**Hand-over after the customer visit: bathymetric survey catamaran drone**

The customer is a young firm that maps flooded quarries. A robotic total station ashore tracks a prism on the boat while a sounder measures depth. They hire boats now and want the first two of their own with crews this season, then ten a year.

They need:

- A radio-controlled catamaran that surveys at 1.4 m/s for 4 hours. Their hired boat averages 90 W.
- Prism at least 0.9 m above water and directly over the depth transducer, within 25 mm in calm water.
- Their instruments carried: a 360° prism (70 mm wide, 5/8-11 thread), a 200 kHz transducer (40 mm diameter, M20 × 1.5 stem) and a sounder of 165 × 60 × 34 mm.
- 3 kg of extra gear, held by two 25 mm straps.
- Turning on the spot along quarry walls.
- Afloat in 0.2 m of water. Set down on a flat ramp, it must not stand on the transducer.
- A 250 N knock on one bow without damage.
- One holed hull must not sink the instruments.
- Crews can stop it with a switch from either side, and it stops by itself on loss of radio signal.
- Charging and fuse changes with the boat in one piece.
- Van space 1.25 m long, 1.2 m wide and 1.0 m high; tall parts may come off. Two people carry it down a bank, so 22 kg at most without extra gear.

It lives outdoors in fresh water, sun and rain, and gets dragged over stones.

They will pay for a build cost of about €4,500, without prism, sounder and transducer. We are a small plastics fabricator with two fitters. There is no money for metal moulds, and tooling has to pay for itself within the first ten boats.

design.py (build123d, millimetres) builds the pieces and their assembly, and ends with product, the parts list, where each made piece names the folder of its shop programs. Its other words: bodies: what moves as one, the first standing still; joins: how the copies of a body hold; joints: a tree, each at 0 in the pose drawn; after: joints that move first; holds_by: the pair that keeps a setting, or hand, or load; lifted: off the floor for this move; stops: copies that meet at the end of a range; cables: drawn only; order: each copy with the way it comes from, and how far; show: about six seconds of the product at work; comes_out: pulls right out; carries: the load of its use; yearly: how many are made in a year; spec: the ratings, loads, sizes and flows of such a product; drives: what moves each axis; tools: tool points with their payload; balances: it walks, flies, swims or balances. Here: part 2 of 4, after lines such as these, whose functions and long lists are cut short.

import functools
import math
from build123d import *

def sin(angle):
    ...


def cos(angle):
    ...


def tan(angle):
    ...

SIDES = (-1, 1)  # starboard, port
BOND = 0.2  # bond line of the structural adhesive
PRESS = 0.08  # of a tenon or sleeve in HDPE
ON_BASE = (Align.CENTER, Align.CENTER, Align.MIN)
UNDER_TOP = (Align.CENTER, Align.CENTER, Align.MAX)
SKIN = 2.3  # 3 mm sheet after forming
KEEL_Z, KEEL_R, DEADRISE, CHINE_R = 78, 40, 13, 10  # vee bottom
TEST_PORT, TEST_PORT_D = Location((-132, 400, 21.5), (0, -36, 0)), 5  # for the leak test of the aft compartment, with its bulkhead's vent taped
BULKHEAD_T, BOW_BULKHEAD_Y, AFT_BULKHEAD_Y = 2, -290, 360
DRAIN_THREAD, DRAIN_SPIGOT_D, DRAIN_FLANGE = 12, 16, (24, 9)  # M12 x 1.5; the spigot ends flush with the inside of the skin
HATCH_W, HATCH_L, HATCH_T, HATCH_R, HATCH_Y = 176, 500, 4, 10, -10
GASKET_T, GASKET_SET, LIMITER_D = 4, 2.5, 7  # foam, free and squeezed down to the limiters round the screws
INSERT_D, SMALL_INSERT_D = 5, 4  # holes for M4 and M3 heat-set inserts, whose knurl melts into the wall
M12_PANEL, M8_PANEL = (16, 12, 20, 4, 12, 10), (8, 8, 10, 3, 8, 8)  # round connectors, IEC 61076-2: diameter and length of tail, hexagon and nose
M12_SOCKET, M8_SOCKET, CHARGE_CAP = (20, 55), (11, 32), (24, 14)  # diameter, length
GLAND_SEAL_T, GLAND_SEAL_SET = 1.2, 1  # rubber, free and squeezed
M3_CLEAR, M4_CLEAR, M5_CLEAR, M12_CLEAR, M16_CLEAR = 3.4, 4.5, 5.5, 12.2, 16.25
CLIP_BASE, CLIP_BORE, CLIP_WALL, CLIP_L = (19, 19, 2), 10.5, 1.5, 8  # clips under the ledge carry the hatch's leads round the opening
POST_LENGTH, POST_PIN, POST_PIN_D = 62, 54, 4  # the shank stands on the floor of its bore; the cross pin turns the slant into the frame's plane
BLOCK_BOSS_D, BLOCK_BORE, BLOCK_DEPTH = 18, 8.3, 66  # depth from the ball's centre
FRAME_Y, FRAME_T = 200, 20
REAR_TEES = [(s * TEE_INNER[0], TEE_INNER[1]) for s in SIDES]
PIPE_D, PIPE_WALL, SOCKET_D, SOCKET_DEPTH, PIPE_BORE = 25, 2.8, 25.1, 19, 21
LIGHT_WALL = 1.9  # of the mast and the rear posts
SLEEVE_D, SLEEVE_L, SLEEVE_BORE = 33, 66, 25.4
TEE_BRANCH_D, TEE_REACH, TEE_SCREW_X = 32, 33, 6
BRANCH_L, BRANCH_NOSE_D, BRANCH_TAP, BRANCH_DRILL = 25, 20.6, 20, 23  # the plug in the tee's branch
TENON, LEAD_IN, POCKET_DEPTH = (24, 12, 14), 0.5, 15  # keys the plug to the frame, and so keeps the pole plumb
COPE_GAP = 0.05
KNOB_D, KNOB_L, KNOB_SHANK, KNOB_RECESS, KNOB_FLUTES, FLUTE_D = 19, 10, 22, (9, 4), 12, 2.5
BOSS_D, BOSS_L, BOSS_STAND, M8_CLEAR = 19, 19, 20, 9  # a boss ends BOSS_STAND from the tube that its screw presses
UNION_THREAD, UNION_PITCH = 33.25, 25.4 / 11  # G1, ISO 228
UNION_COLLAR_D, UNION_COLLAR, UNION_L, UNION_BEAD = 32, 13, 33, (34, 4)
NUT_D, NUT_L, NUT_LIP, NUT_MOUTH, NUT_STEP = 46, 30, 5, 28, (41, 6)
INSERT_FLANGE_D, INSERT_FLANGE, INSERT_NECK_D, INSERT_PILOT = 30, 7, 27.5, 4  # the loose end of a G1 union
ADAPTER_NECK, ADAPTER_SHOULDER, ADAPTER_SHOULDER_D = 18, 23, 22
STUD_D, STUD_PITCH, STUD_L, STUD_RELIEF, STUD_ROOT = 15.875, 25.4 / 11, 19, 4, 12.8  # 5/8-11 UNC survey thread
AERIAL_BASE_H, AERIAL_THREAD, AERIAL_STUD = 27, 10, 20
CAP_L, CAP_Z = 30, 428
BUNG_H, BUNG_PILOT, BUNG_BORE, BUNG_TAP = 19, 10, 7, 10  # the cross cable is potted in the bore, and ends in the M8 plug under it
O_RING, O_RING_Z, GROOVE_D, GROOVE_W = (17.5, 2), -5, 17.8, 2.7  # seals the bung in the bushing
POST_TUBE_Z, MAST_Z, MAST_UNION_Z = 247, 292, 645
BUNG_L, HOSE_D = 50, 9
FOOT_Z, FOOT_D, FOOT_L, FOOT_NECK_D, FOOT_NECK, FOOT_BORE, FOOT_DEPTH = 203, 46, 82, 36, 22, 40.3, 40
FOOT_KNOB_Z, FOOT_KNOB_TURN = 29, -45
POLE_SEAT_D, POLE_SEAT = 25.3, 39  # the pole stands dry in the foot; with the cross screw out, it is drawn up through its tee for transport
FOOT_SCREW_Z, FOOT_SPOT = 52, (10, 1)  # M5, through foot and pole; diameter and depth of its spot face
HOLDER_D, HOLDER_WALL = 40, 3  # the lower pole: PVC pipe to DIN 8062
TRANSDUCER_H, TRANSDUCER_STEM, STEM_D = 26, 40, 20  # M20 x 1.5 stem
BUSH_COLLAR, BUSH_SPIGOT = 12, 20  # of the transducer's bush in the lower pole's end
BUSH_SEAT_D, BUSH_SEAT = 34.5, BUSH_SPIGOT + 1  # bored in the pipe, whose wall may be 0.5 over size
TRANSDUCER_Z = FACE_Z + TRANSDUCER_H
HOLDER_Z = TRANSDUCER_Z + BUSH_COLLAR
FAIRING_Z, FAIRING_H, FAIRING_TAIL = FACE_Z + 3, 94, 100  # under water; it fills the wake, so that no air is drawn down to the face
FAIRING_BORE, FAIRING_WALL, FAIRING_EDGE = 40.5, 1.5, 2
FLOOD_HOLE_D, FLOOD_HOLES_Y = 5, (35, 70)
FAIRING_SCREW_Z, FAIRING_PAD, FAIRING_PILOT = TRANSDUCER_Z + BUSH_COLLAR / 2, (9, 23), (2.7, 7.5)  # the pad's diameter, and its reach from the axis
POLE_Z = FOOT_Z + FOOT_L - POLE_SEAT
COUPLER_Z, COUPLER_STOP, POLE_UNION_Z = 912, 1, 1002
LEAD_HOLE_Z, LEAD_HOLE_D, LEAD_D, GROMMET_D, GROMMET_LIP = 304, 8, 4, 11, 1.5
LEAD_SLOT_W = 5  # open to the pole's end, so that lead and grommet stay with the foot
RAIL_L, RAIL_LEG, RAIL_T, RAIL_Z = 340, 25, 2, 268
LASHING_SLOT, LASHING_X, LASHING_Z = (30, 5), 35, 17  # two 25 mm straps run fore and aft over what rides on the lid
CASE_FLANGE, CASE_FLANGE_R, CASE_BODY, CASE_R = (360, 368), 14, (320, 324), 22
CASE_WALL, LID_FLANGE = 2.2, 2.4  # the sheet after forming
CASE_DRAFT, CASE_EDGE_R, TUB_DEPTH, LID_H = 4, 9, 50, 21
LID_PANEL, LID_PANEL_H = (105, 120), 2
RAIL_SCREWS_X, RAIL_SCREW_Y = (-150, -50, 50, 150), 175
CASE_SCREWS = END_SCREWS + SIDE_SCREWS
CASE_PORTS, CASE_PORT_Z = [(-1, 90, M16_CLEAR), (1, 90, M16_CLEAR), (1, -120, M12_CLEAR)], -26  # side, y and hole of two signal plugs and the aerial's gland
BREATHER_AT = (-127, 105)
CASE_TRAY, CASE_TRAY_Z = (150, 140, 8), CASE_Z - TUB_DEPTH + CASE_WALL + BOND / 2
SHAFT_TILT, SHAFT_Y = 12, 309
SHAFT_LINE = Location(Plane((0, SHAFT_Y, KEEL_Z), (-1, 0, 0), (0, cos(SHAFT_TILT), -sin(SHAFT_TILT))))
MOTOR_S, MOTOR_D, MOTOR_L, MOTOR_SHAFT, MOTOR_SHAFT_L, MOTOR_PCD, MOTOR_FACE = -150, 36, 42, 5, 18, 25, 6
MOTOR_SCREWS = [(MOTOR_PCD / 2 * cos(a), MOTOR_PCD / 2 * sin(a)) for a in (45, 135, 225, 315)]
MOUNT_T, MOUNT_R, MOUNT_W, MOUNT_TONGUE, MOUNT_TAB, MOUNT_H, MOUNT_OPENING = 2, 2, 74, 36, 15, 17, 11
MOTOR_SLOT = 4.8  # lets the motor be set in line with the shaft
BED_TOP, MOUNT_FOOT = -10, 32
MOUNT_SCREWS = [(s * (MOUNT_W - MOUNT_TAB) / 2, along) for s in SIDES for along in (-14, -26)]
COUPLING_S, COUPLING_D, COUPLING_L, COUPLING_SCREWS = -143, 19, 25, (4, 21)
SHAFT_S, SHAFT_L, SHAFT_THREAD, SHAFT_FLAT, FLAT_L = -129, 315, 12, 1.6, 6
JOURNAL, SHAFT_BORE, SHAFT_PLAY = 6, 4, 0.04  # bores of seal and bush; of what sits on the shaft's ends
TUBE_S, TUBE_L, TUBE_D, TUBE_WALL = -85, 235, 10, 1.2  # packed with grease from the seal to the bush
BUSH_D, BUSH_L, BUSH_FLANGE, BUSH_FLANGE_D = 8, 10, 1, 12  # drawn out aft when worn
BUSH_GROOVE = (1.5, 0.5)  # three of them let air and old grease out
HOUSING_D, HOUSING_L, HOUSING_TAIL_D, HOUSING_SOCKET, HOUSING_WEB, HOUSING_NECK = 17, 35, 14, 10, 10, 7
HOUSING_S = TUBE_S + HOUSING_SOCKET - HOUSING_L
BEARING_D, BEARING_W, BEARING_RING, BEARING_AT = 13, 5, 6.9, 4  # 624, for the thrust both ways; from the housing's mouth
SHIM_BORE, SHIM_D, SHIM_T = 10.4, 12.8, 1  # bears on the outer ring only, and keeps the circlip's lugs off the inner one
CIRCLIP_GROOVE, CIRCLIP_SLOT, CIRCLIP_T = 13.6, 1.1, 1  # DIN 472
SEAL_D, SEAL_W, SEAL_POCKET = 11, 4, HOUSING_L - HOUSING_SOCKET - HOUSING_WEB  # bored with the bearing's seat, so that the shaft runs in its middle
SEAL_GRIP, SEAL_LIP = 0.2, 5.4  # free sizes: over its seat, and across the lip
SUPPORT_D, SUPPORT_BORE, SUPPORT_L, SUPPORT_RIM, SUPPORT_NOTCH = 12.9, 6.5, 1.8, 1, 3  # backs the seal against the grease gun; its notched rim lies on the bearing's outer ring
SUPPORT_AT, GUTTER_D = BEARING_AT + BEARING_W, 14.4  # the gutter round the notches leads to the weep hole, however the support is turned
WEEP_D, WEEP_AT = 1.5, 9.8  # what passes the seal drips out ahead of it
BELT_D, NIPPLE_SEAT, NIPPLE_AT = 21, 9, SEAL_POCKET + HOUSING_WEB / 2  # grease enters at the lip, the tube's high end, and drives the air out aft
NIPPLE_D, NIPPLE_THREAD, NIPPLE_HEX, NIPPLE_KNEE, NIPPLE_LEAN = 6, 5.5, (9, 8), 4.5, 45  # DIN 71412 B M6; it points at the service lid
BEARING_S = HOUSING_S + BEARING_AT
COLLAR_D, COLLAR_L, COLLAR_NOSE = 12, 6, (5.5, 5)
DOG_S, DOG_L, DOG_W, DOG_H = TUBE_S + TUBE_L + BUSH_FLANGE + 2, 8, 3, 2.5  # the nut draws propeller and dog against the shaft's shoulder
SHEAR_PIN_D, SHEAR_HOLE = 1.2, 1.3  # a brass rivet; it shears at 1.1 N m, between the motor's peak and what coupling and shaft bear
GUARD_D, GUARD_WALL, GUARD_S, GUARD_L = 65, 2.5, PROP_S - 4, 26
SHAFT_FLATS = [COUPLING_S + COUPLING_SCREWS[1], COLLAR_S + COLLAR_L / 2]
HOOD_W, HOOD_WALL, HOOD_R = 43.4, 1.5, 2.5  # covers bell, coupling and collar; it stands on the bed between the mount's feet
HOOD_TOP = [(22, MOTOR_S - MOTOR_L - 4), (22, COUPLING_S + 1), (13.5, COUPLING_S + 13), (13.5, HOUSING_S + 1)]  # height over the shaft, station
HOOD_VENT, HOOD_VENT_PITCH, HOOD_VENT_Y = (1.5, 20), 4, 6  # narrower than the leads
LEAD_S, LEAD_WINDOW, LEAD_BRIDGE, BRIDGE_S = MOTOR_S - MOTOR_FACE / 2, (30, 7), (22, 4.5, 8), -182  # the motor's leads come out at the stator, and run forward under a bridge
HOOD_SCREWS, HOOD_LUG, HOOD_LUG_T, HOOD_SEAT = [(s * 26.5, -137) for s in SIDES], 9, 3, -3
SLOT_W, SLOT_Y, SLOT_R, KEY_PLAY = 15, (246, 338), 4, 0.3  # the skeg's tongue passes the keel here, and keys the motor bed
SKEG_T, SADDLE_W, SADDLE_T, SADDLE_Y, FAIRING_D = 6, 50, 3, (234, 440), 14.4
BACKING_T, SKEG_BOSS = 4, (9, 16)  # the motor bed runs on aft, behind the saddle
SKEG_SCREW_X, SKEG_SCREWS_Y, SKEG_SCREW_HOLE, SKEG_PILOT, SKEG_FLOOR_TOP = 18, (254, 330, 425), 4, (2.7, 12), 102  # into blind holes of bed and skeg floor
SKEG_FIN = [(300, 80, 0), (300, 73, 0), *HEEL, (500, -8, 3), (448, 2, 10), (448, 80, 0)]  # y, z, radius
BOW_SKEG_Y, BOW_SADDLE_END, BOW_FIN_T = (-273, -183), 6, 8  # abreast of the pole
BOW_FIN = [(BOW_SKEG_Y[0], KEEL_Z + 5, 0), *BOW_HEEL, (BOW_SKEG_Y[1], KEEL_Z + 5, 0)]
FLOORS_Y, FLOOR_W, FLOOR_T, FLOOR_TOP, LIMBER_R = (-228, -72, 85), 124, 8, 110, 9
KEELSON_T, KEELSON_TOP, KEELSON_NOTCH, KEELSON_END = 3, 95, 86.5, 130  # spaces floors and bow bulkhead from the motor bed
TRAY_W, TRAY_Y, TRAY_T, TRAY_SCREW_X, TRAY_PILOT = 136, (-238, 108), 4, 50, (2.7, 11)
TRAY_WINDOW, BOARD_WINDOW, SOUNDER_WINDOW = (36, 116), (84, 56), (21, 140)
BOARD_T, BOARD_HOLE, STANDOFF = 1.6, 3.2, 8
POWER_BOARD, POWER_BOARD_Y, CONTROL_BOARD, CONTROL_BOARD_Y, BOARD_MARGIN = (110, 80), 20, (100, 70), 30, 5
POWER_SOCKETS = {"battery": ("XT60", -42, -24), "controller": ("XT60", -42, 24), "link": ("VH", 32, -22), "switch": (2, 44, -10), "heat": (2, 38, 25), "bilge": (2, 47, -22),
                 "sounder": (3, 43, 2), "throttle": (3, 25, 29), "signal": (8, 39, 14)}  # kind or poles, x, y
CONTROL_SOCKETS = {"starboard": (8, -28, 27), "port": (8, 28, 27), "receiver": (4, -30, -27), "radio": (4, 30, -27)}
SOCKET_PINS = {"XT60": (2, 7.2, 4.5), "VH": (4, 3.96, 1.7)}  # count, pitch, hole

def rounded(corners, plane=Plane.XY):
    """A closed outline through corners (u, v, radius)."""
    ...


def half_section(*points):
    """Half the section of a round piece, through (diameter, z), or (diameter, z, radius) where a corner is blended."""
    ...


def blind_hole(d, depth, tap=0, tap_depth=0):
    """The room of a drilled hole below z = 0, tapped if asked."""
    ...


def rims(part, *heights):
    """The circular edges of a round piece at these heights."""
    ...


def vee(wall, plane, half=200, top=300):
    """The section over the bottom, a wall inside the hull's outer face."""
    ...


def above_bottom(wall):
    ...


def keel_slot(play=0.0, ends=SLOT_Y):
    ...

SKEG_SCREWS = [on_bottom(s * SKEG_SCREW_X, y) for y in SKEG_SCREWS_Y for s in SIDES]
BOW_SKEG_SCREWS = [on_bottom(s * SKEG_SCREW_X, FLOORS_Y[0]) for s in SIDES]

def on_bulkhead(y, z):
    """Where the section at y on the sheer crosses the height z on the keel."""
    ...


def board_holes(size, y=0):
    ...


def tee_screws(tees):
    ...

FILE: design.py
def coped(d, length, reach=None, against=SLEEVE_D):
    """A stub that fits against a round piece whose axis lies at reach; without that, its turned blank."""
    with BuildPart() as stub:
        Cylinder(d / 2, length, align=ON_BASE)
        if reach:
            with Locations((0, 0, reach)):
                Cylinder(against / 2 + COPE_GAP, 2 * d, rotation=(90, 0, 0), mode=Mode.SUBTRACT)
    return stub.part


def boss(tube_d, socket_d):
    with BuildPart() as stub:
        add(coped(BOSS_D, BOSS_L, tube_d / 2 + BOSS_STAND, socket_d))
        Hole(8 / 2)  # M8 for the thumb screw
    return stub.part


def make_clamp_boss():
    return boss(PIPE_D, SLEEVE_D)


def make_foot_boss():
    return boss(HOLDER_D, FOOT_D)


def branch_blank():
    with BuildPart() as blank:
        revolve(half_section((0, -TENON[2]), (PIPE_D, -TENON[2]), (PIPE_D, SOCKET_DEPTH - 0.5), (BRANCH_NOSE_D, SOCKET_DEPTH - 0.5), (BRANCH_NOSE_D, BRANCH_L), (0, BRANCH_L)), Axis.Z)
        chamfer([e for e in rims(blank, SOCKET_DEPTH - 0.5) if e.radius > PIPE_BORE / 2], 0.8)
    return blank.part


def tenon():
    with BuildSketch() as outline:
        SlotOverall(TENON[0] + PRESS, TENON[1] + PRESS)
    return outline.sketch


def make_socket_branch():
    """Solvent-welded into the tee. Its hollow nose lies against a mandrel in the tee's bore meanwhile, which sets the tee square to the tenon."""
    with BuildPart() as plug:
        add(branch_blank())
        split(bisect_by=Plane.XY)
        extrude(tenon(), -TENON[2])
        chamfer(plug.faces().sort_by(Axis.Z)[0].edges(), LEAD_IN)
        with Locations((0, 0, TEE_REACH)):
            Cylinder(SLEEVE_BORE / 2 + COPE_GAP, PIPE_D, rotation=(90, 0, 0), mode=Mode.SUBTRACT)
        with Locations(*[Location((x, y, -TENON[2]), (180, 0, 0)) for x, y in tee_screws([(0, 0)])]):
            add(blind_hole(4.2, BRANCH_DRILL, 5, BRANCH_TAP), mode=Mode.SUBTRACT)
    return plug.part


def make_thumb_screw():
    """M8, its tip on z = 0."""
    with BuildPart() as screw:
        revolve(half_section((0, 0), (6, 0), (8, 1), (8, KNOB_SHANK), (KNOB_D, KNOB_SHANK), (KNOB_D, KNOB_SHANK + KNOB_L), (0, KNOB_SHANK + KNOB_L)), Axis.Z)
        chamfer([e for e in rims(screw, KNOB_SHANK, KNOB_SHANK + KNOB_L) if e.radius > 5], 0.6)
        with Locations((0, 0, KNOB_SHANK + KNOB_L)):
            add(blind_hole(*KNOB_RECESS), mode=Mode.SUBTRACT)
            with PolarLocations((KNOB_D + FLUTE_D) / 2 - 1, KNOB_FLUTES):
                Cylinder(FLUTE_D / 2, KNOB_L, align=UNDER_TOP, mode=Mode.SUBTRACT)
    return screw.part


def pipe(length, wall=PIPE_WALL, d=PIPE_D):
    with BuildPart() as tube:
        Cylinder(d / 2, length, align=ON_BASE)
        Hole(d / 2 - wall)
    return tube.part


POLE_CROSS_HOLE = Location((0, 0, FOOT_Z + FOOT_SCREW_Z - POLE_Z), (0, 0, FOOT_KNOB_TURN)) * Rot(0, 90, 0)


def make_pole_tube():
    with BuildPart() as tube:
        add(pipe(COUPLER_Z - COUPLER_STOP - POLE_Z))
        with Locations((0, 0, LEAD_HOLE_Z - POLE_Z)):
            Cylinder(LEAD_HOLE_D / 2, PIPE_D, rotation=(0, 90, 0), align=ON_BASE, mode=Mode.SUBTRACT)
        Box(PIPE_D, LEAD_SLOT_W, LEAD_HOLE_Z - POLE_Z, align=(Align.MIN, Align.CENTER, Align.MIN), mode=Mode.SUBTRACT)
        with Locations(POLE_CROSS_HOLE):
            Cylinder(M5_CLEAR / 2, 2 * PIPE_D, mode=Mode.SUBTRACT)
    return tube.part


def make_pole_extension():
    return pipe(POLE_UNION_Z + SOCKET_DEPTH - COUPLER_Z - COUPLER_STOP)


def make_mast_tube():
    return pipe(MAST_UNION_Z + SOCKET_DEPTH - MAST_Z, LIGHT_WALL)


def make_post_tube():
    return pipe(CAP_Z + SOCKET_DEPTH - POST_TUBE_Z, LIGHT_WALL)


def make_pole_coupler():
    with BuildPart() as coupler:
        Cylinder(UNION_COLLAR_D / 2, SLEEVE_L)
        Hole(PIPE_BORE / 2)
        with Locations(*[(0, 0, s * (SLEEVE_L / 2 + COUPLER_STOP)) for s in SIDES]):
            Cylinder(SOCKET_D / 2, SLEEVE_L, mode=Mode.SUBTRACT)
        chamfer(rims(coupler, -SLEEVE_L / 2, SLEEVE_L / 2), 0.8)
    return coupler.part


def make_union_body():
    with BuildPart() as body:
        revolve(half_section((0, 0), (UNION_BEAD[0], 0), UNION_BEAD, (UNION_COLLAR_D, UNION_BEAD[1] + 1), (UNION_COLLAR_D, UNION_COLLAR), (UNION_THREAD, UNION_COLLAR + 1),
                             (UNION_THREAD, UNION_L), (0, UNION_L)), Axis.Z)
        chamfer(rims(body, UNION_L), 1.5)
        Hole(PIPE_BORE / 2)
        Cylinder(SOCKET_D / 2, SOCKET_DEPTH, align=ON_BASE, mode=Mode.SUBTRACT)
        chamfer(rims(body, 0), 0.8)
    return body.part


def make_union_nut():
    step_d, step = NUT_STEP[0], NUT_L - NUT_STEP[1]
    with BuildPart() as nut:
        revolve(half_section((NUT_MOUTH, 0), (NUT_D, 0, 2), (NUT_D, step, 2), (step_d, step), (step_d, NUT_L, 4), (NUT_MOUTH, NUT_L)), Axis.Z)
        Cylinder(UNION_THREAD / 2, NUT_L - NUT_LIP, align=ON_BASE, mode=Mode.SUBTRACT)
        chamfer([e for e in rims(nut, 0) if e.radius < UNION_THREAD / 2 + 0.1], 1)
    return nut.part


def union_insert(*top, depth=INSERT_PILOT):
    """The section of what a union nut holds: pilot, flange and neck."""
    pilot = PIPE_BORE - 0.2
    return half_section((0, -depth), (pilot - 1.6, -depth), (pilot, 0.8 - depth), (pilot, 0), (INSERT_FLANGE_D, 0),
                        (INSERT_FLANGE_D, INSERT_FLANGE), (INSERT_NECK_D, INSERT_FLANGE), *top)


def make_cable_bung():
    with BuildPart() as bung:
        revolve(union_insert((INSERT_NECK_D, BUNG_H - 2), (INSERT_NECK_D - 4, BUNG_H), (0, BUNG_H), depth=BUNG_PILOT), Axis.Z)
        Hole(BUNG_BORE / 2)
        with Locations((0, 0, -BUNG_PILOT)):
            Cylinder(M8_PANEL[0] / 2, BUNG_TAP, align=ON_BASE, mode=Mode.SUBTRACT)  # M8 x 1
        with Locations((0, 0, O_RING_Z - GROOVE_W / 2)):
            add(make_ring(GROOVE_D, PIPE_D, GROOVE_W), mode=Mode.SUBTRACT)
    return bung.part


def make_prism_adapter():
    relief, end = ADAPTER_SHOULDER + STUD_RELIEF, ADAPTER_SHOULDER + STUD_L
    with BuildPart() as adapter:
        revolve(union_insert((INSERT_NECK_D, ADAPTER_NECK), (ADAPTER_SHOULDER_D, ADAPTER_NECK), (ADAPTER_SHOULDER_D, ADAPTER_SHOULDER), (STUD_ROOT, ADAPTER_SHOULDER),
                             (STUD_ROOT, relief), (STUD_D, relief), (STUD_D, end - 1.5), (STUD_D - 3, end), (0, end)), Axis.Z)
    return adapter.part


def make_aerial_base():
    with BuildPart() as base:
        revolve(union_insert((INSERT_NECK_D, AERIAL_BASE_H - 6), (INSERT_NECK_D - 10, AERIAL_BASE_H), (0, AERIAL_BASE_H)), Axis.Z)
        Hole(AERIAL_THREAD / 2)  # M10
    return base.part


def make_post_cap():
    with BuildPart() as cap:
        Cylinder(SLEEVE_D / 2, CAP_L, align=ON_BASE)
        chamfer(rims(cap, CAP_L), 4)
        Cylinder(SOCKET_D / 2, SOCKET_DEPTH, align=ON_BASE, mode=Mode.SUBTRACT)
        chamfer(rims(cap, 0), 0.8)
        Hole(12 / 2)  # M12 x 1.5 for the gland
    return cap.part


def make_hose_bung():
    """Holds the breather hose, mouth down, in a socket."""
    with BuildPart() as bung:
        Cylinder(PIPE_D / 2, BUNG_L)
        chamfer(bung.edges().filter_by(GeomType.CIRCLE), 1)
        Hole(HOSE_D / 2)
    return bung.part


def foot_blank():
    shoulder = FOOT_L - FOOT_NECK
    with BuildPart() as socket:
        revolve(half_section((0, 0), (FOOT_D, 0), (FOOT_D, shoulder - 2, 4), (FOOT_NECK_D, shoulder + 1, 2), (FOOT_NECK_D, FOOT_L), (0, FOOT_L)), Axis.Z)
        Hole(PIPE_BORE / 2)
        Cylinder(FOOT_BORE / 2, FOOT_DEPTH, align=ON_BASE, mode=Mode.SUBTRACT)
        with Locations((0, 0, FOOT_L)):
            Cylinder(POLE_SEAT_D / 2, POLE_SEAT, align=UNDER_TOP, mode=Mode.SUBTRACT)
        chamfer(rims(socket, 0, FOOT_L), 0.8)
    return socket.part


FOOT_SCREW = Location((FOOT_D / 2 - FOOT_SPOT[1], 0, FOOT_SCREW_Z), (0, 90, 0))


def make_foot_socket():
    with BuildPart() as socket:
        add(foot_blank())
        with Locations((0, 0, FOOT_KNOB_Z)):
            Cylinder(M8_CLEAR / 2, FOOT_D, rotation=(90, 0, 0), align=ON_BASE, mode=Mode.SUBTRACT)
        with Locations(FOOT_SCREW):
            Cylinder(FOOT_SPOT[0] / 2, 2 * FOOT_SPOT[1], align=ON_BASE, mode=Mode.SUBTRACT)
            Cylinder(M5_CLEAR / 2, FOOT_D / 2, align=UNDER_TOP, mode=Mode.SUBTRACT)
            Cylinder(5 / 2, FOOT_D, align=UNDER_TOP, mode=Mode.SUBTRACT)  # M5 in the far wall
    return socket.part


def make_lower_pole():
    with BuildPart() as tube:
        add(pipe(FOOT_Z + FOOT_DEPTH - HOLDER_Z, HOLDER_WALL, HOLDER_D))
        Cylinder(BUSH_SEAT_D / 2, BUSH_SEAT, align=ON_BASE, mode=Mode.SUBTRACT)
        chamfer([e for e in rims(tube, 0) if e.radius < BUSH_SEAT_D / 2 + 0.1], LEAD_IN)
    return tube.part


def bush_blank():
    with BuildPart() as bush:
        Cylinder(HOLDER_D / 2, BUSH_COLLAR, align=ON_BASE)
        Cylinder((BUSH_SEAT_D - BOND / 2) / 2, BUSH_COLLAR + BUSH_SPIGOT, align=ON_BASE)
        chamfer(rims(bush, 0, BUSH_COLLAR + BUSH_SPIGOT), 0.8)
        Hole(STEM_D / 2)
    return bush.part


def make_transducer_bush():
    """Solvent-welded into the lower pole, and tapped for the transducer's stem."""
    with BuildPart() as bush:
        add(bush_blank())
        with Locations(Location((0, -HOLDER_D / 2, FAIRING_SCREW_Z - TRANSDUCER_Z), (90, 0, 0))):
            add(blind_hole(*FAIRING_PILOT), mode=Mode.SUBTRACT)
    return bush.part


def strut_section(wall, z):
    """A round nose, and two arcs that run aft to a thin edge."""
    half, edge = FAIRING_BORE / 2 + FAIRING_WALL, FAIRING_EDGE / 2
    radius = (FAIRING_TAIL ** 2 + (half - edge) ** 2) / (2 * (half - edge))
    with BuildSketch(Plane.XY.offset(z)) as outline:
        for s, mode in zip(SIDES, (Mode.ADD, Mode.INTERSECT)):
            with Locations((s * (radius - half), 0)):
                Circle(radius - wall, mode=mode)
        Rectangle(2 * half, FAIRING_TAIL, align=(Align.CENTER, Align.MIN), mode=Mode.INTERSECT)
        Circle(half - wall)
    return outline.sketch


def make_pole_fairing():
    """Slid up over transducer and lower pole, its tail aft. The tail floods."""
    with BuildPart() as fairing:
        extrude(strut_section(0, 0), FAIRING_H)
        extrude(strut_section(FAIRING_WALL, FAIRING_WALL), FAIRING_H - 2 * FAIRING_WALL, mode=Mode.SUBTRACT)
        Cylinder(FAIRING_BORE / 2 + FAIRING_WALL - 0.3, FAIRING_H, align=ON_BASE)
        with Locations(Location((0, -FAIRING_PAD[1], FAIRING_SCREW_Z - FAIRING_Z), (90, 0, 0))):
            Cylinder(FAIRING_PAD[0] / 2, FAIRING_PAD[0] / 2, align=UNDER_TOP)
            Cylinder(SKEG_SCREW_HOLE / 2, FAIRING_PAD[0], align=UNDER_TOP, mode=Mode.SUBTRACT)
        Hole(FAIRING_BORE / 2)
        chamfer([e for e in rims(fairing, FAIRING_H) if e.radius < FAIRING_BORE / 2 + 0.1], 0.5)
        with Locations(*[(0, y) for y in FLOOD_HOLES_Y]):
            Hole(FLOOD_HOLE_D / 2)
    return fairing.part


# Case

def case_flange(hole=M4_CLEAR):
    with BuildSketch() as flange:
        RectangleRounded(*CASE_FLANGE, CASE_FLANGE_R)
        with Locations(*CASE_SCREWS):
            Circle(hole / 2, mode=Mode.SUBTRACT)
    return flange.sketch


def case_body(height, wall):
    """The raised shape of tub or lid over its flange's sealing face, less a wall."""
    with BuildPart() as body:
        with BuildSketch():
            RectangleRounded(CASE_BODY[0] - 2 * wall, CASE_BODY[1] - 2 * wall, CASE_R - wall)
        extrude(amount=height - wall, taper=CASE_DRAFT)
        fillet(body.faces().sort_by(Axis.Z)[-1].edges(), CASE_EDGE_R - wall)
    return body.part


def lid_body(wall):
    with BuildPart() as body:
        add(case_body(LID_H, wall))
        with BuildSketch(Plane.XY.offset(LID_H - wall)):
            Ellipse(LID_PANEL[0] - wall / 4, LID_PANEL[1] - wall / 4)
        with BuildSketch(Plane.XY.offset(LID_H + LID_PANEL_H - wall)):
            Ellipse(LID_PANEL[0] - wall / 4 - 2 * LID_PANEL_H, LID_PANEL[1] - wall / 4 - 2 * LID_PANEL_H)
        loft()  # stiffening panel
    return body.part


def case_seat(side, y):
    """On the outer face of the tub's side, z outward."""
    x = CASE_BODY[0] / 2 + CASE_PORT_Z * tan(CASE_DRAFT)
    return Location(Plane((side * x, y, CASE_PORT_Z), (0, 1, 0), (side * cos(CASE_DRAFT), 0, -sin(CASE_DRAFT))))


def make_case_tub():
    with BuildPart() as tub:
        extrude(case_flange(), -CASE_WALL)
        add(case_body(TUB_DEPTH, 0), rotation=(180, 0, 0))
        add(case_body(TUB_DEPTH, CASE_WALL), rotation=(180, 0, 0), mode=Mode.SUBTRACT)
        for side, y, d in CASE_PORTS:
            with Locations(case_seat(side, y)):
                Cylinder(d / 2, 4 * CASE_WALL, mode=Mode.SUBTRACT)
    return tub.part


def make_case_lid():
    with BuildPart() as lid:
        extrude(case_flange(), LID_FLANGE)
        add(lid_body(0))
        add(lid_body(CASE_WALL), mode=Mode.SUBTRACT)
        with Locations(BREATHER_AT):
            Hole(M16_CLEAR / 2)
    return lid.part


def make_case_gasket():
    with BuildPart() as gasket:
        with BuildSketch():
            add(case_flange(LIMITER_D))
            RectangleRounded(*CASE_BODY, CASE_R, mode=Mode.SUBTRACT)
        extrude(amount=GASKET_T)
    return gasket.part


def rail_holes():
    """Mouth, direction and diameter: the sockets' screws in the upright leg, the case's in the shelf."""
    upright = [((x, 0, z - RAIL_Z), (0, 1, 0), M5_CLEAR) for x, z in tee_screws(REAR_TEES)]
    return upright + [((x, FRAME_Y - FRAME_T / 2 - RAIL_SCREW_Y, 0), (0, 0, 1), M4_CLEAR) for x in RAIL_SCREWS_X]


def lashing_slots():
    with BuildSketch() as slots:
        with Locations(*[(s * LASHING_X, LASHING_Z) for s in SIDES]):
            SlotOverall(*LASHING_SLOT)
    return slots.sketch


def make_case_rail():
    with BuildPart() as rail:
        with BuildSketch(Plane.YZ):
            Rectangle(RAIL_LEG, RAIL_T, align=Align.MIN)
            Rectangle(RAIL_T, RAIL_LEG, align=Align.MIN)
        extrude(amount=RAIL_L / 2, both=True)
        for mouth, way, d in rail_holes():
            with Locations(Plane(mouth, z_dir=way)):
                Cylinder(d / 2, RAIL_T, align=ON_BASE, mode=Mode.SUBTRACT)
        with BuildSketch(Plane.XZ):
            add(lashing_slots())
        extrude(amount=-RAIL_T, mode=Mode.SUBTRACT)
    return rail.part


def make_case_tray():
    with BuildPart() as tray:
        with BuildSketch():
            RectangleRounded(*CASE_TRAY[:2], HATCH_R)
            with Locations((0, CONTROL_BOARD_Y)):
                RectangleRounded(*BOARD_WINDOW, HATCH_R, mode=Mode.SUBTRACT)
        extrude(amount=CASE_TRAY[2])
        with Locations(*board_holes(CONTROL_BOARD, CONTROL_BOARD_Y)):
            Hole(3 / 2)  # M3
    return tray.part


def circuit_board(size, sockets):
    with BuildPart() as board:
        Box(*size, BOARD_T, align=ON_BASE)
        with Locations(*board_holes(size)):
            Hole(BOARD_HOLE / 2)
        for kind, x, y in sockets.values():
            if kind in SOCKET_PINS:
                count, pitch, d = SOCKET_PINS[kind]
                with Locations((x, y)), GridLocations(pitch, 0, count, 1):
                    Hole(d / 2)
    return board.part


def make_power_board():
    return circuit_board(POWER_BOARD, POWER_SOCKETS)


def make_control_board():
    return circuit_board(CONTROL_BOARD, CONTROL_SOCKETS)

# Drive

def on_shaft(s):
    return SHAFT_LINE * Pos(0, 0, s)


HOOD_SEATS = [Location((x, HOOD_SEAT, s), (-90, 0, 0)) for x, s in HOOD_SCREWS]


def make_motor_bed():
    """Cradle for the motor and backing plate for the skeg, whose tongue keys it in line with the shaft. It ends at the aft bulkhead."""
    front, start, end = MOTOR_S - MOUNT_FOOT - 2, on_shaft(MOTOR_S).position.Y - 10, on_bulkhead(AFT_BULKHEAD_Y - BULKHEAD_T, KEEL_Z + SKIN) - BOND
    with BuildPart() as bed:
        with Locations((0, start, KEEL_Z)):
            Box(SADDLE_W, end - start, 20, align=(Align.CENTER, Align.MIN, Align.MIN))
        add(above_bottom(SKIN + BACKING_T), mode=Mode.SUBTRACT)
        with Locations(on_shaft(front) * Pos(0, BED_TOP, 0)):
            Box(MOUNT_W + 2, 60, MOTOR_S + MOUNT_T - front, align=(Align.CENTER, Align.MAX, Align.MIN))
        with Locations(*[screw * Pos(0, 0, -SKIN) for screw in SKEG_SCREWS[:-2]]):
            Cylinder(SKEG_BOSS[0] / 2, SKEG_BOSS[1], align=UNDER_TOP)
            add(blind_hole(*SKEG_PILOT), mode=Mode.SUBTRACT)
        with Locations(*[SHAFT_LINE * seat for seat in HOOD_SEATS]):
            Cylinder(HOOD_LUG / 2, 2 * TRAY_PILOT[1], align=UNDER_TOP)
            add(blind_hole(*TRAY_PILOT), mode=Mode.SUBTRACT)
        add(above_bottom(SKIN + BOND / 2), mode=Mode.INTERSECT)
        with Locations(on_shaft(HOUSING_S)):
            Cylinder(BELT_D / 2 + 1, HOUSING_L - HOUSING_SOCKET + 2, align=ON_BASE, mode=Mode.SUBTRACT)  # clears the seal housing
        with Locations(on_shaft(front - 10)):
            Box(MOTOR_D + 4, MOTOR_D + 4, MOUNT_FOOT + 22, align=ON_BASE, mode=Mode.SUBTRACT)
        extrude(keel_slot(), FLOOR_TOP, mode=Mode.SUBTRACT)
        with Locations((0, KEELSON_END + BOND, KEEL_Z)):
            Box(KEELSON_T + 2 * BOND, 20, 40, align=(Align.CENTER, Align.MAX, Align.MIN), mode=Mode.SUBTRACT)
        with Locations(*[on_shaft(MOTOR_S + along) * Location((x, BED_TOP, 0), (-90, 0, 0)) for x, along in MOUNT_SCREWS]):
            Cylinder(INSERT_D / 2, 9, align=UNDER_TOP, mode=Mode.SUBTRACT)
    return bed.part


def make_skeg():
    """Plugs the keel slot, carries the stern tube in one bore, and rings the propeller."""
    fairing, low, high = (SLOT_Y[0] + 14 - SHAFT_Y) / cos(SHAFT_TILT), KEEL_Z - 1, KEEL_Z + SKIN + BACKING_T + 2
    crest = KEEL_Z + (SHAFT_Y - SLOT_Y[0]) * tan(SHAFT_TILT) + FAIRING_D / 2 + 0.5
    with BuildPart() as tongue:
        extrude(keel_slot(KEY_PLAY), FLOOR_TOP)
        extrude(rounded([(SLOT_Y[0], low, 0), (SLOT_Y[1], low, 0), (SLOT_Y[1], high, 0), (SHAFT_Y, high, 0), (SLOT_Y[0], crest, 0)], Plane.YZ), SLOT_W, both=True, mode=Mode.INTERSECT)
    with BuildPart() as skeg:
        extrude(vee(-SADDLE_T, Plane.XZ.offset(-SADDLE_Y[0]), SADDLE_W / 2, KEEL_Z + 10), SADDLE_Y[1] - SADDLE_Y[0], dir=(0, 1, 0))
        extrude(rounded(SKEG_FIN, Plane.YZ), SKEG_T / 2, both=True)
        with Locations(on_shaft(fairing)):
            Cylinder(FAIRING_D / 2, TUBE_S + TUBE_L - 4 - fairing, align=ON_BASE)
        with Locations(on_shaft(GUARD_S)):
            Box(SKEG_T, 1.5 * GUARD_D, GUARD_L, align=ON_BASE)
            Cylinder(GUARD_D / 2 + GUARD_WALL, GUARD_L, align=ON_BASE)
            Cylinder(GUARD_D / 2, GUARD_L, align=ON_BASE, mode=Mode.SUBTRACT)
        add(above_bottom(-BOND / 2), mode=Mode.SUBTRACT)
        add(tongue.part)
        with Locations(on_shaft(TUBE_S)):
            Cylinder(TUBE_D / 2 + BOND, TUBE_L, align=ON_BASE, mode=Mode.SUBTRACT)
        with Locations(*SKEG_SCREWS):
            Cylinder(SKEG_SCREW_HOLE / 2, 3 * SADDLE_T, mode=Mode.SUBTRACT)
    return skeg.part


def make_bow_skeg():
    """Keeps the transducer off a flat ramp. Its fin is slim at both ends, to save drag."""
    front, rear = BOW_SKEG_Y
    with BuildPart() as fin:
        with BuildSketch():
            with Locations((0, (front + rear) / 2)):
                Ellipse(BOW_FIN_T / 2, (rear - front) / 2 + 1)
        extrude(amount=KEEL_Z + 10)
        extrude(rounded(BOW_FIN, Plane.YZ), BOW_FIN_T, both=True, mode=Mode.INTERSECT)
    with BuildPart() as skeg:
        extrude(vee(-SADDLE_T, Plane.XZ.offset(BOW_SADDLE_END - front), SADDLE_W / 2, KEEL_Z + 10), rear - front + 2 * BOW_SADDLE_END, dir=(0, 1, 0))
        add(fin.part)
        add(above_bottom(-BOND / 2), mode=Mode.SUBTRACT)
        with Locations(*BOW_SKEG_SCREWS):
            Cylinder(SKEG_SCREW_HOLE / 2, 3 * SADDLE_T, mode=Mode.SUBTRACT)
    return skeg.part


def make_motor_mount():
    """The motor's face lies on z = 0; two feet are bent forward beside the motor."""
    root = BED_TOP + MOUNT_T + MOUNT_R
    with BuildPart() as mount:
        with BuildSketch():
            with Locations((0, (MOUNT_H + root) / 2)):
                Rectangle(MOUNT_W, MOUNT_H - root)
            Rectangle(MOUNT_TONGUE, 2 * MOUNT_H)
            Circle(MOUNT_OPENING / 2, mode=Mode.SUBTRACT)
            with Locations(*MOTOR_SCREWS):
                SlotOverall(MOTOR_SLOT, M3_CLEAR, rotation=90, mode=Mode.SUBTRACT)
        extrude(amount=MOUNT_T)
        foot = [(root + 1, 0, 0), (BED_TOP + MOUNT_T, 0, MOUNT_R), (BED_TOP + MOUNT_T, -MOUNT_FOOT, 0), (BED_TOP, -MOUNT_FOOT, 0),
                (BED_TOP, MOUNT_T, MOUNT_R + MOUNT_T), (root + 1, MOUNT_T, 0)]
        for s in SIDES:
            extrude(rounded(foot, Plane.YZ.offset(s * (MOUNT_W - MOUNT_TAB) / 2)), MOUNT_TAB / 2, both=True)
        with Locations(*[Location((x, BED_TOP, along), (90, 0, 0)) for x, along in MOUNT_SCREWS]):
            Cylinder(M4_CLEAR / 2, 3 * MOUNT_T, mode=Mode.SUBTRACT)
    return mount.part


def hood_body(wall):
    """All that lies inside the hood's outer face, less a wall; the room is open below."""
    (_, front), (_, rear) = HOOD_TOP[0], HOOD_TOP[-1]
    top = [(y - wall, s + shift * wall, 0) for (y, s), shift in zip(HOOD_TOP, (1, -0.3, -0.3, -1))]
    with BuildPart() as body:
        extrude(rounded([(BED_TOP - wall, front + wall, 0), *top, (BED_TOP - wall, rear - wall, 0)], Plane.YZ), HOOD_W / 2 - wall, both=True)
        fillet([e for e in body.edges() if e.bounding_box().min.Y > 0 and (e.bounding_box().size.X < 1 or e.center().Z < front + 2 * HOOD_WALL)], HOOD_R - wall)
    return body.part


def make_motor_hood():
    """Keeps leads and fingers off all that turns. Its notches straddle the mount, and air passes its slots and its open underside."""
    (top, front), (_, rear) = HOOD_TOP[0], HOOD_TOP[-1]
    wide, high, long = LEAD_BRIDGE
    with BuildPart() as hood:
        add(hood_body(0))
        with Locations(Location((0, top, BRIDGE_S), (-90, 0, 0))):
            Box(wide + 2 * HOOD_WALL, long, high + HOOD_WALL, align=ON_BASE)
            Box(wide, long, high, align=ON_BASE, mode=Mode.SUBTRACT)
        with Locations(*HOOD_SEATS):
            Box(HOOD_LUG + 2, HOOD_LUG, HOOD_LUG_T, align=ON_BASE)
            Cylinder(SKEG_SCREW_HOLE / 2, HOOD_LUG_T, align=ON_BASE, mode=Mode.SUBTRACT)
        add(hood_body(HOOD_WALL), mode=Mode.SUBTRACT)
        with Locations((0, 0, MOTOR_S + MOUNT_T / 2)):
            Box(MOUNT_W, 2 * (MOUNT_H + KEY_PLAY), MOUNT_T + 2 * KEY_PLAY, mode=Mode.SUBTRACT)
        with BuildSketch(Plane.XY.offset(rear)):
            with Locations((0, BED_TOP)):
                SlotCenterToCenter(-2 * BED_TOP, HOUSING_D + 1, rotation=90)
        extrude(amount=-HOOD_WALL, mode=Mode.SUBTRACT)
        with BuildSketch(Plane.XZ.offset(-top)):
            with Locations((0, LEAD_S)):
                SlotOverall(*LEAD_WINDOW)
        extrude(amount=HOOD_WALL, mode=Mode.SUBTRACT)
        with Locations((0, HOOD_VENT_Y, front)), GridLocations(HOOD_VENT_PITCH, 0, 9, 1):
            Box(*HOOD_VENT, 3 * HOOD_WALL, mode=Mode.SUBTRACT)
        with Locations(Location((0, HOOD_VENT_Y, MOTOR_S - (MOTOR_L + MOTOR_FACE) / 2), (0, 90, 0))), GridLocations(HOOD_VENT_PITCH, 0, 9, 1):
            Box(*HOOD_VENT, 2 * HOOD_W, mode=Mode.SUBTRACT)
    return hood.part


def make_stern_tube():
    with BuildPart() as tube:
        Cylinder(TUBE_D / 2, TUBE_L, align=ON_BASE)
        Hole(TUBE_D / 2 - TUBE_WALL)
        with Locations((0, 0, TUBE_L)):
            Cylinder(BUSH_D / 2, BUSH_L, align=UNDER_TOP, mode=Mode.SUBTRACT)  # reamed for the bush
        chamfer(rims(tube, 0, TUBE_L), 0.2)
    return tube.part


def housing_blank():
    seat, web = SUPPORT_AT + SUPPORT_L, HOUSING_L - HOUSING_SOCKET
    with BuildPart() as housing:
        revolve(half_section((0, 0), (HOUSING_D, 0), (HOUSING_D, SEAL_POCKET - (BELT_D - HOUSING_D) / 2), (BELT_D, SEAL_POCKET), (BELT_D, web),
                             (HOUSING_TAIL_D, web + (BELT_D - HOUSING_TAIL_D) / 2), (HOUSING_TAIL_D, HOUSING_L), (0, HOUSING_L)), Axis.Z)
        Hole(HOUSING_NECK / 2)
        Cylinder(SEAL_D / 2, SEAL_POCKET, align=ON_BASE, mode=Mode.SUBTRACT)
        Cylinder(BEARING_D / 2, seat, align=ON_BASE, mode=Mode.SUBTRACT)
        with Locations((0, 0, web)):
            Cylinder((TUBE_D + BOND / 2) / 2, HOUSING_SOCKET, align=ON_BASE, mode=Mode.SUBTRACT)
        chamfer(rims(housing, 0, HOUSING_L) + [e for e in rims(housing, seat) if e.radius < BEARING_D / 2 - 0.1], 0.3)
    return housing.part


NIPPLE = Location(Plane((0, NIPPLE_SEAT, NIPPLE_AT), (0, 0, -1), (0, 1, 0)))  # on the housing, x ahead


def make_seal_housing():
    """Bearing, support and seal come out forward, once the shaft is drawn."""
    with BuildPart() as housing:
        add(housing_blank())
        with Locations((0, 0, BEARING_AT - SHIM_T)):
            Cylinder(CIRCLIP_GROOVE / 2, CIRCLIP_SLOT, align=UNDER_TOP, mode=Mode.SUBTRACT)
        with Locations((0, 0, WEEP_AT)):
            Cylinder(GUTTER_D / 2, CIRCLIP_SLOT, align=UNDER_TOP, mode=Mode.SUBTRACT)
            Cylinder(WEEP_D / 2, HOUSING_D, rotation=(90, 0, 0), align=ON_BASE, mode=Mode.SUBTRACT)
        with Locations(NIPPLE):
            Box(HOUSING_L, BELT_D, BELT_D / 2, align=ON_BASE, mode=Mode.SUBTRACT)
            Cylinder(NIPPLE_D / 2, NIPPLE_SEAT, align=UNDER_TOP, mode=Mode.SUBTRACT)  # M6
    return housing.part


def support_blank():
    with BuildPart() as ring:
        Cylinder(SUPPORT_D / 2, SUPPORT_L, align=ON_BASE)
        chamfer(rims(ring, SUPPORT_L), 0.3)
        Hole(SUPPORT_BORE / 2)
        Cylinder(SHIM_BORE / 2, SUPPORT_RIM, align=ON_BASE, mode=Mode.SUBTRACT)
    return ring.part


def make_seal_support():
    """Lies between the bearing and the housing's shoulder, and shuts the seal into its seat."""
    with BuildPart() as ring:
        add(support_blank())
        with PolarLocations(0, 2, angular_range=180):
            Box(2 * SUPPORT_D, SUPPORT_NOTCH, SUPPORT_RIM, align=ON_BASE, mode=Mode.SUBTRACT)
    return ring.part


def make_bearing_shim():
    return make_ring(SHIM_BORE, SHIM_D, SHIM_T)


SEAT_Z, SHOULDER_Z, TAIL_Z, SHEAR_PIN_Z = [s - SHAFT_S for s in (BEARING_S, BEARING_S + BEARING_W, DOG_S, DOG_S + DOG_L / 2)]  # from the shaft's front end


def shaft_blank():
    end, body, thread = SHAFT_BORE - SHAFT_PLAY, JOURNAL - SHAFT_PLAY, SHAFT_L - SHAFT_THREAD
    with BuildPart() as shaft:
        revolve(half_section((0, 0), (end, 0), (end, SEAT_Z), (SHAFT_BORE, SEAT_Z), (SHAFT_BORE, SHOULDER_Z), (body, SHOULDER_Z), (body, TAIL_Z), (end, TAIL_Z),
                             (end, thread), (4, thread), (4, SHAFT_L), (0, SHAFT_L)), Axis.Z)  # M4 at the tail
        chamfer([e for e in rims(shaft, SHOULDER_Z, TAIL_Z) if e.radius > SHAFT_BORE / 2 + 0.1] + rims(shaft, 0, SHAFT_L), 0.4)
    return shaft.part


def make_propeller_shaft():
    """The flats lie on the thin end, which passes the seal's lip without touching."""
    with BuildPart() as shaft:
        add(shaft_blank())
        with Locations(*[(0, SHAFT_FLAT, s - SHAFT_S) for s in SHAFT_FLATS]):
            Box(4, 2, FLAT_L, align=(Align.CENTER, Align.MIN, Align.CENTER), mode=Mode.SUBTRACT)  # for the set screws
        with Locations((0, 0, SHEAR_PIN_Z)):
            Cylinder(SHEAR_HOLE / 2, JOURNAL, rotation=(90, 0, 0), mode=Mode.SUBTRACT)
    return shaft.part


def make_shaft_collar():
    """Its nose holds the bearing's inner ring against the shaft's shoulder."""
    with BuildPart() as collar:
        Cylinder(COLLAR_D / 2, COLLAR_L, align=ON_BASE)
        Cylinder(COLLAR_NOSE[0] / 2, COLLAR_L + COLLAR_NOSE[1], align=ON_BASE)
        Hole(SHAFT_BORE / 2)
        chamfer(rims(collar, 0), 0.3)
        with Locations((0, 0, COLLAR_L / 2)):
            Cylinder(3 / 2, COLLAR_D, rotation=(-90, 0, 0), align=ON_BASE, mode=Mode.SUBTRACT)  # M3 set screw
    return collar.part


def dog_blank():
    with BuildPart() as ring:
        Cylinder(COLLAR_D / 2, DOG_L + DOG_H, align=ON_BASE)
        chamfer(rims(ring, 0), 0.3)
        Hole(SHAFT_BORE / 2)
    return ring.part


def make_drive_dog():
    with BuildPart() as dog:
        add(dog_blank())
        with Locations(*[(0, s * (DOG_W + COLLAR_D) / 2, DOG_L) for s in SIDES]):
            Box(2 * COLLAR_D, COLLAR_D, DOG_H, align=ON_BASE, mode=Mode.SUBTRACT)
        with Locations((0, 0, DOG_L / 2)):
            Cylinder(SHEAR_HOLE / 2, 2 * COLLAR_D, rotation=(90, 0, 0), mode=Mode.SUBTRACT)
    return dog.part


# Bought parts

def hexagon(across_flats, z=0):
    with BuildSketch(Plane.XY.offset(z)) as sketch:
        RegularPolygon(across_flats / 2, 6, major_radius=False)
    return sketch.sketch


def socket_screw(d, length, head, key):
    """head: the section above the bearing face, through (diameter, z)."""
    top = head[-1][1]
    with BuildPart() as screw:
        revolve(half_section((0, -length), (0.8 * d, -length), (d, 0.1 * d - length), (d, 0), *head, (0, top)), Axis.Z)
        extrude(hexagon(key, top), -0.55 * top, mode=Mode.SUBTRACT)
    return screw.part


def make_cap_screw(d, length):
    across, key = {3: (5.5, 2.5), 6: (10, 5)}[d]
    return socket_screw(d, length, [(across, 0), (across, 0.9 * d), (across - 0.2 * d, d)], key)


def make_button_screw(d, length):
    across, key = 1.9 * d, {3: 2, 4: 2.5, 5: 3}[d]
    return socket_screw(d, length, [(across, 0), (across, 0.08 * d), (0.9 * across, 0.22 * d), (0.68 * across, 0.43 * d), (0.42 * across, 0.55 * d)], key)


def make_tapping_screw(length):
    with BuildPart() as screw:
        revolve(half_section((0, -length), (0.7, -length), (3.5, 2.8 - length), (3.5, 0), (6.6, 0), (6.6, 1.7), (4.5, 2.9), (0, 2.9)), Axis.Z)
        with Locations((0, 0, 2.9)), PolarLocations(0, 2, angular_range=180):
            Box(3.6, 0.8, 3, mode=Mode.SUBTRACT)
    return screw.part


def make_set_screw(length):
    with BuildPart() as screw:
        Cylinder(3 / 2, length, align=UNDER_TOP)
        chamfer(rims(screw, -length), 0.35)
        extrude(hexagon(1.5), -1.5, mode=Mode.SUBTRACT)
    return screw.part


def make_nut(d, across_flats, height, collar_height=0):
    with BuildPart() as nut:
        extrude(hexagon(across_flats), height)
        if collar_height:
            Cylinder(0.46 * across_flats, collar_height, align=ON_BASE)
        Hole(d / 2)
    return nut.part


def make_ring(bore, outside, height, align=ON_BASE):
    with BuildPart() as ring:
        Cylinder(outside / 2, height, align=align)
        Hole(bore / 2)
    return ring.part


def make_standoff():
    with BuildPart() as standoff:
        extrude(hexagon(5.5), STANDOFF)
        Cylinder(3 / 2, 6, align=UNDER_TOP)
        with Locations((0, 0, STANDOFF)):
            Hole(3 / 2, 6)
    return standoff.part


def make_gland(thread, across_flats, height, bore):
    """Body, sealing ring and dome nut, seated on z = 0."""
    with BuildPart() as gland:
        revolve(half_section((0, -10), (thread, -10), (thread, 0), (across_flats, 0), (across_flats, 1), (thread, 1), (thread, 7), (0.96 * across_flats, 7),
                             (0.96 * across_flats, 0.8 * height), (0.85 * across_flats, 0.93 * height), (bore + 2.5, height), (0, height)), Axis.Z)
        extrude(hexagon(across_flats, 1), 4)
        extrude(hexagon(across_flats, 6), 0.64 * height - 6)
        Hole(bore / 2)
    return gland.part


def make_vent_plug():
    with BuildPart() as plug:
        Cylinder(16 / 2, 10, align=UNDER_TOP)
        extrude(hexagon(19), 4)
        Cylinder(17 / 2, 8, align=ON_BASE)
        fillet(rims(plug, 8), 2)
    return plug.part


def make_test_plug():
    with BuildPart() as plug:
        revolve(half_section((0, -6), (TEST_PORT_D - 1, -6), (TEST_PORT_D + 1.5, -SKIN - 0.3), (TEST_PORT_D + 0.2, -SKIN - 0.3), (TEST_PORT_D + 0.2, 0),
                             (8, 0), (8, 1), (5, 2), (0, 2)), Axis.Z)
    return plug.part


def make_shaft_seal():
    """Its lip faces the water, at the top."""
    outside = SEAL_D + SEAL_GRIP
    with BuildPart() as seal:
        revolve(half_section((JOURNAL, 0), (outside, 0), (outside, SEAL_W), (JOURNAL, SEAL_W), (SEAL_LIP, SEAL_W - 0.5), (SEAL_LIP, SEAL_W - 1)), Axis.Z)
    return seal.part


def make_shaft_bush():
    with BuildPart() as bush:
        Cylinder(BUSH_FLANGE_D / 2, BUSH_FLANGE, align=ON_BASE)
        Cylinder(BUSH_D / 2, BUSH_L - BUSH_FLANGE, align=UNDER_TOP)
        chamfer(rims(bush, BUSH_FLANGE - BUSH_L), 0.4)
        Hole(JOURNAL / 2)
        with PolarLocations(JOURNAL / 2, 3, 90):
            Box(2 * BUSH_GROOVE[1], BUSH_GROOVE[0], 2 * BUSH_L, mode=Mode.SUBTRACT)
    return bush.part


def make_grease_nipple():
    """Seated on z = 0; its head leans toward +x."""
    with BuildPart() as head:
        revolve(half_section((0, 0), (6, 0), (6, 5), (4.9, 6.4), (4.9, 7.8), (6.5, 8.8), (6.5, 9.9), (3.2, 12.5), (0, 12.5)), Axis.Z)
    with BuildPart() as nipple:
        Cylinder(NIPPLE_D / 2, NIPPLE_THREAD, align=UNDER_TOP)
        chamfer(rims(nipple, -NIPPLE_THREAD), 0.6)
        extrude(hexagon(NIPPLE_HEX[0]).rotate(Axis.Z, 30), NIPPLE_HEX[1])
        with Locations(Location((0, 0, NIPPLE_KNEE), (0, NIPPLE_LEAN, 0))):
            add(head.part)
        with Locations((0, 0, NIPPLE_KNEE)):
            Cylinder(2.5 / 2, NIPPLE_KNEE + NIPPLE_THREAD, align=UNDER_TOP, mode=Mode.SUBTRACT)
    return nipple.part


def make_tube_grease():
    """Fills the room round the shaft, from the seal to the bush; z = 0 at the tube's front end."""
    bore, end = TUBE_D - 2 * TUBE_WALL, TUBE_L - BUSH_L + BUSH_FLANGE
    with BuildPart() as grease:
        revolve(half_section((JOURNAL, -HOUSING_WEB), (HOUSING_NECK, -HOUSING_WEB), (HOUSING_NECK, 0), (bore, 0), (bore, end), (JOURNAL, end)), Axis.Z)
    return grease.part


def make_drain_plug():
    with BuildPart() as plug:
        Cylinder(DRAIN_THREAD / 2, 10, align=UNDER_TOP)
        chamfer(rims(plug, -10), 1)
        Cylinder(17 / 2, 1.5, align=ON_BASE)
        extrude(hexagon(14), 6)
    return plug.part


CLIP_DROP = CLIP_BASE[2] + CLIP_BORE / 2


def make_lead_clip():
    """Hangs under z = 0; the leads run along y."""
    with BuildPart() as clip:
        Box(*CLIP_BASE, align=UNDER_TOP)
        with Locations(Location((0, 0, -CLIP_DROP), (90, 0, 0))):
            Cylinder(CLIP_BORE / 2 + CLIP_WALL, CLIP_L)
            Cylinder(CLIP_BORE / 2 - 0.1, CLIP_L, mode=Mode.SUBTRACT)
    return clip.part


def make_outer_ring():
    with BuildPart() as ring:
        Cylinder(BEARING_D / 2, BEARING_W, align=ON_BASE)
        chamfer(rims(ring, 0, BEARING_W), 0.3)
        Hole(BEARING_RING / 2 + 0.2)
    return ring.part


def make_circlip():
    """Sprung into its groove, with the gap at the top."""
    outer = CIRCLIP_GROOVE / 2
    with BuildPart() as ring:
        with BuildSketch():
            Circle(outer)
            with Locations((0, 0.35)):
                Circle(outer - 1.45, mode=Mode.SUBTRACT)
            with PolarLocations(outer - 1.8, 2, 50, 160):
                Circle(1.75)
                Circle(0.75, mode=Mode.SUBTRACT)  # for the pliers
            Rectangle(3.6, outer, align=(Align.CENTER, Align.MIN), mode=Mode.SUBTRACT)
        extrude(amount=CIRCLIP_T)
    return ring.part


def make_shear_pin():
    """As set, with a head at each end."""
    head = [(SHEAR_PIN_D, 0), (2.1, 0), (1.7, 0.4), (0.9, 0.65), (0, 0.7)]
    with BuildPart() as pin:
        revolve(half_section(*[(d, -COLLAR_D - z) for d, z in head[::-1]], *head), Axis.Z)
    return pin.part


def make_spring_pin():
    with BuildPart() as pin:
        Cylinder(POST_PIN_D / 2, BLOCK_BOSS_D)
        chamfer(pin.edges().filter_by(GeomType.CIRCLE), 0.4)
        Hole(POST_PIN_D / 2 - 0.8)
        Box(POST_PIN_D, 0.5, BLOCK_BOSS_D, align=(Align.MIN, Align.CENTER, Align.CENTER), mode=Mode.SUBTRACT)
    return pin.part


def make_panel_plug(tail_d, tail, across_flats, flange, nose_d, nose):
    """Seated on z = 0."""
    with BuildPart() as plug:
        Cylinder(tail_d / 2, tail, align=UNDER_TOP)
        extrude(hexagon(across_flats), flange)
        Cylinder(nose_d / 2, flange + nose, align=ON_BASE)
        chamfer(rims(plug, -tail, flange + nose), 0.5)
    return plug.part


def make_cable_socket(size, panel):
    """Its coupling ring screws over the nose of a panel plug, whose hexagon ends 1 short of z = 0."""
    (d, length), (nose_d, nose) = size, panel[4:]
    with BuildPart() as socket:
        revolve(half_section((0, nose - 1), (nose_d, nose - 1), (nose_d, 0), (d, 0), (d, 0.25 * length), (0.85 * d, 0.25 * length), (0.85 * d, 0.3 * length), (d, 0.3 * length),
                             (d, 0.75 * length), (0.7 * d, length), (0, length)), Axis.Z)
    return socket.part


def make_charge_socket():
    tail_d, tail, across_flats, flange, nose_d, nose = M12_PANEL
    with BuildPart() as socket:
        add(make_panel_plug(tail_d, tail, across_flats, flange, tail_d, nose))
        with Locations((0, 0, flange + nose)):
            Cylinder(nose_d / 2, nose - 1, align=UNDER_TOP, mode=Mode.SUBTRACT)
    return socket.part


def make_charge_cap():
    (d, length), (nose_d, nose) = CHARGE_CAP, M12_PANEL[4:]
    with BuildPart() as cap:
        Cylinder(d / 2, length, align=ON_BASE)
        chamfer(rims(cap, length), 1.5)
        with PolarLocations((d + FLUTE_D) / 2 - 1, KNOB_FLUTES):
            Cylinder(FLUTE_D / 2, length, align=ON_BASE, mode=Mode.SUBTRACT)
        Cylinder(nose_d / 2, nose - 2, align=UNDER_TOP)
    return cap.part


def make_o_ring():
    with BuildPart() as ring:
        Torus(sum(O_RING) / 2, O_RING[1] / 2)
    return ring.part


def make_grommet():
    """As it lies in the curved wall of the pole, whose axis is z."""
    inside = PIPE_D - 2 * PIPE_WALL
    with BuildPart() as grommet:
        Cylinder(GROMMET_D / 2, PIPE_D, rotation=(0, 90, 0), align=ON_BASE)
        add(make_ring(inside, PIPE_D, PIPE_D, Align.CENTER), mode=Mode.SUBTRACT)
        Cylinder(LEAD_HOLE_D / 2, PIPE_D, rotation=(0, 90, 0), align=ON_BASE)
        add(make_ring(inside - 2 * GROMMET_LIP, PIPE_D + 2 * GROMMET_LIP, PIPE_D, Align.CENTER), mode=Mode.INTERSECT)
        Cylinder(LEAD_D / 2 + 0.1, PIPE_D, rotation=(0, 90, 0), align=ON_BASE, mode=Mode.SUBTRACT)
    return grommet.part


SWITCH_PIVOT, SWITCH_THROW, SWITCH_CASE, SWITCH_TAG_H = 24, 26, (22, 33, 22), 8
SWITCH_POLES, SWITCH_TAGS = {"stop loop": -5.5, "battery": 5.5}, (-9.5, 0)
SWITCH_NUT_H = SWITCH_PIVOT + 1 - HATCH_T - GLAND_SEAL_SET


def make_switch_body():
    """Its case seats under the hatch at z = 0."""
    with BuildPart() as body:
        Box(*SWITCH_CASE, align=UNDER_TOP)
        with Locations(*[(x, y, -SWITCH_CASE[2]) for x in SWITCH_POLES.values() for y in SWITCH_TAGS]):
            Box(6.3, 0.8, SWITCH_TAG_H, align=UNDER_TOP)
        Cylinder(12 / 2, SWITCH_PIVOT + 1, align=ON_BASE)
        with Locations((0, 0, SWITCH_PIVOT)):
            Sphere(4.5, mode=Mode.SUBTRACT)
    return body.part


def make_switch_lever():
    with BuildPart() as lever:
        Sphere(4.45)
        Cone(2, 2.4, 15, align=ON_BASE)
        with Locations((0, 0, 15)):
            Sphere(2.4)
    return lever.part


def make_switch_nut():
    with BuildPart() as nut:
        extrude(hexagon(16), 5)
        Cylinder(16 / 2 - 0.2, SWITCH_NUT_H, align=ON_BASE)
        Hole(12 / 2)
    return nut.part


def make_motor_stator():
    with BuildPart() as stator:
        Cylinder(MOTOR_D / 2, MOTOR_FACE, align=UNDER_TOP)
        chamfer(rims(stator, 0), 1)
        Cylinder(13 / 2, MOTOR_L - 5, align=UNDER_TOP)  # tube for the two ball bearings
        Hole(MOTOR_SHAFT / 2 + 0.03)
        with Locations(*MOTOR_SCREWS):
            Hole(3 / 2)
    return stator.part


def make_motor_windings():
    with BuildPart() as windings:
        with BuildSketch(Plane.XY.offset(-MOTOR_FACE - 2)):
            Circle(29 / 2)
            Circle(13 / 2, mode=Mode.SUBTRACT)
            with PolarLocations(12.5, 12):
                Rectangle(8, 1.2, mode=Mode.SUBTRACT)
        extrude(amount=-27)
    return windings.part


def make_motor_rotor():
    with BuildPart() as rotor:
        revolve(half_section((0, MOTOR_SHAFT_L), (MOTOR_SHAFT, MOTOR_SHAFT_L), (MOTOR_SHAFT, 4.9 - MOTOR_L), (9, 4.9 - MOTOR_L), (9, 4 - MOTOR_L), (29.6, 4 - MOTOR_L), (29.6, -MOTOR_FACE - 0.6),
                             (MOTOR_D, -MOTOR_FACE - 0.6), (MOTOR_D, 2 - MOTOR_L), (MOTOR_D - 4, -MOTOR_L), (0, -MOTOR_L)), Axis.Z)
        with Locations((0, 0, -MOTOR_L)), PolarLocations(10, 6):
            Cylinder(3, 10, mode=Mode.SUBTRACT)  # cooling holes
        with Locations((0, MOTOR_SHAFT / 2 - 0.5, MOTOR_SHAFT_L)):
            Box(MOTOR_SHAFT, 2, 12, align=(Align.CENTER, Align.MIN, Align.MAX), mode=Mode.SUBTRACT)
    return rotor.part


def make_coupling():
    with BuildPart() as coupling:
        Cylinder(COUPLING_D / 2, COUPLING_L, align=ON_BASE)
        Hole(SHAFT_BORE / 2)
        Cylinder(MOTOR_SHAFT / 2, COUPLING_L / 2, align=ON_BASE, mode=Mode.SUBTRACT)
        with Locations(*[((-1) ** k * 6, 0, COUPLING_L / 2 + 2.4 * (k - 1.5)) for k in range(4)]):
            Box(COUPLING_D, COUPLING_D, 0.6, mode=Mode.SUBTRACT)  # cuts that let it flex
        with Locations(*[(0, 0, z) for z in COUPLING_SCREWS]):
            Cylinder(3 / 2, COUPLING_D, rotation=(-90, 0, 0), align=ON_BASE, mode=Mode.SUBTRACT)
    return coupling.part
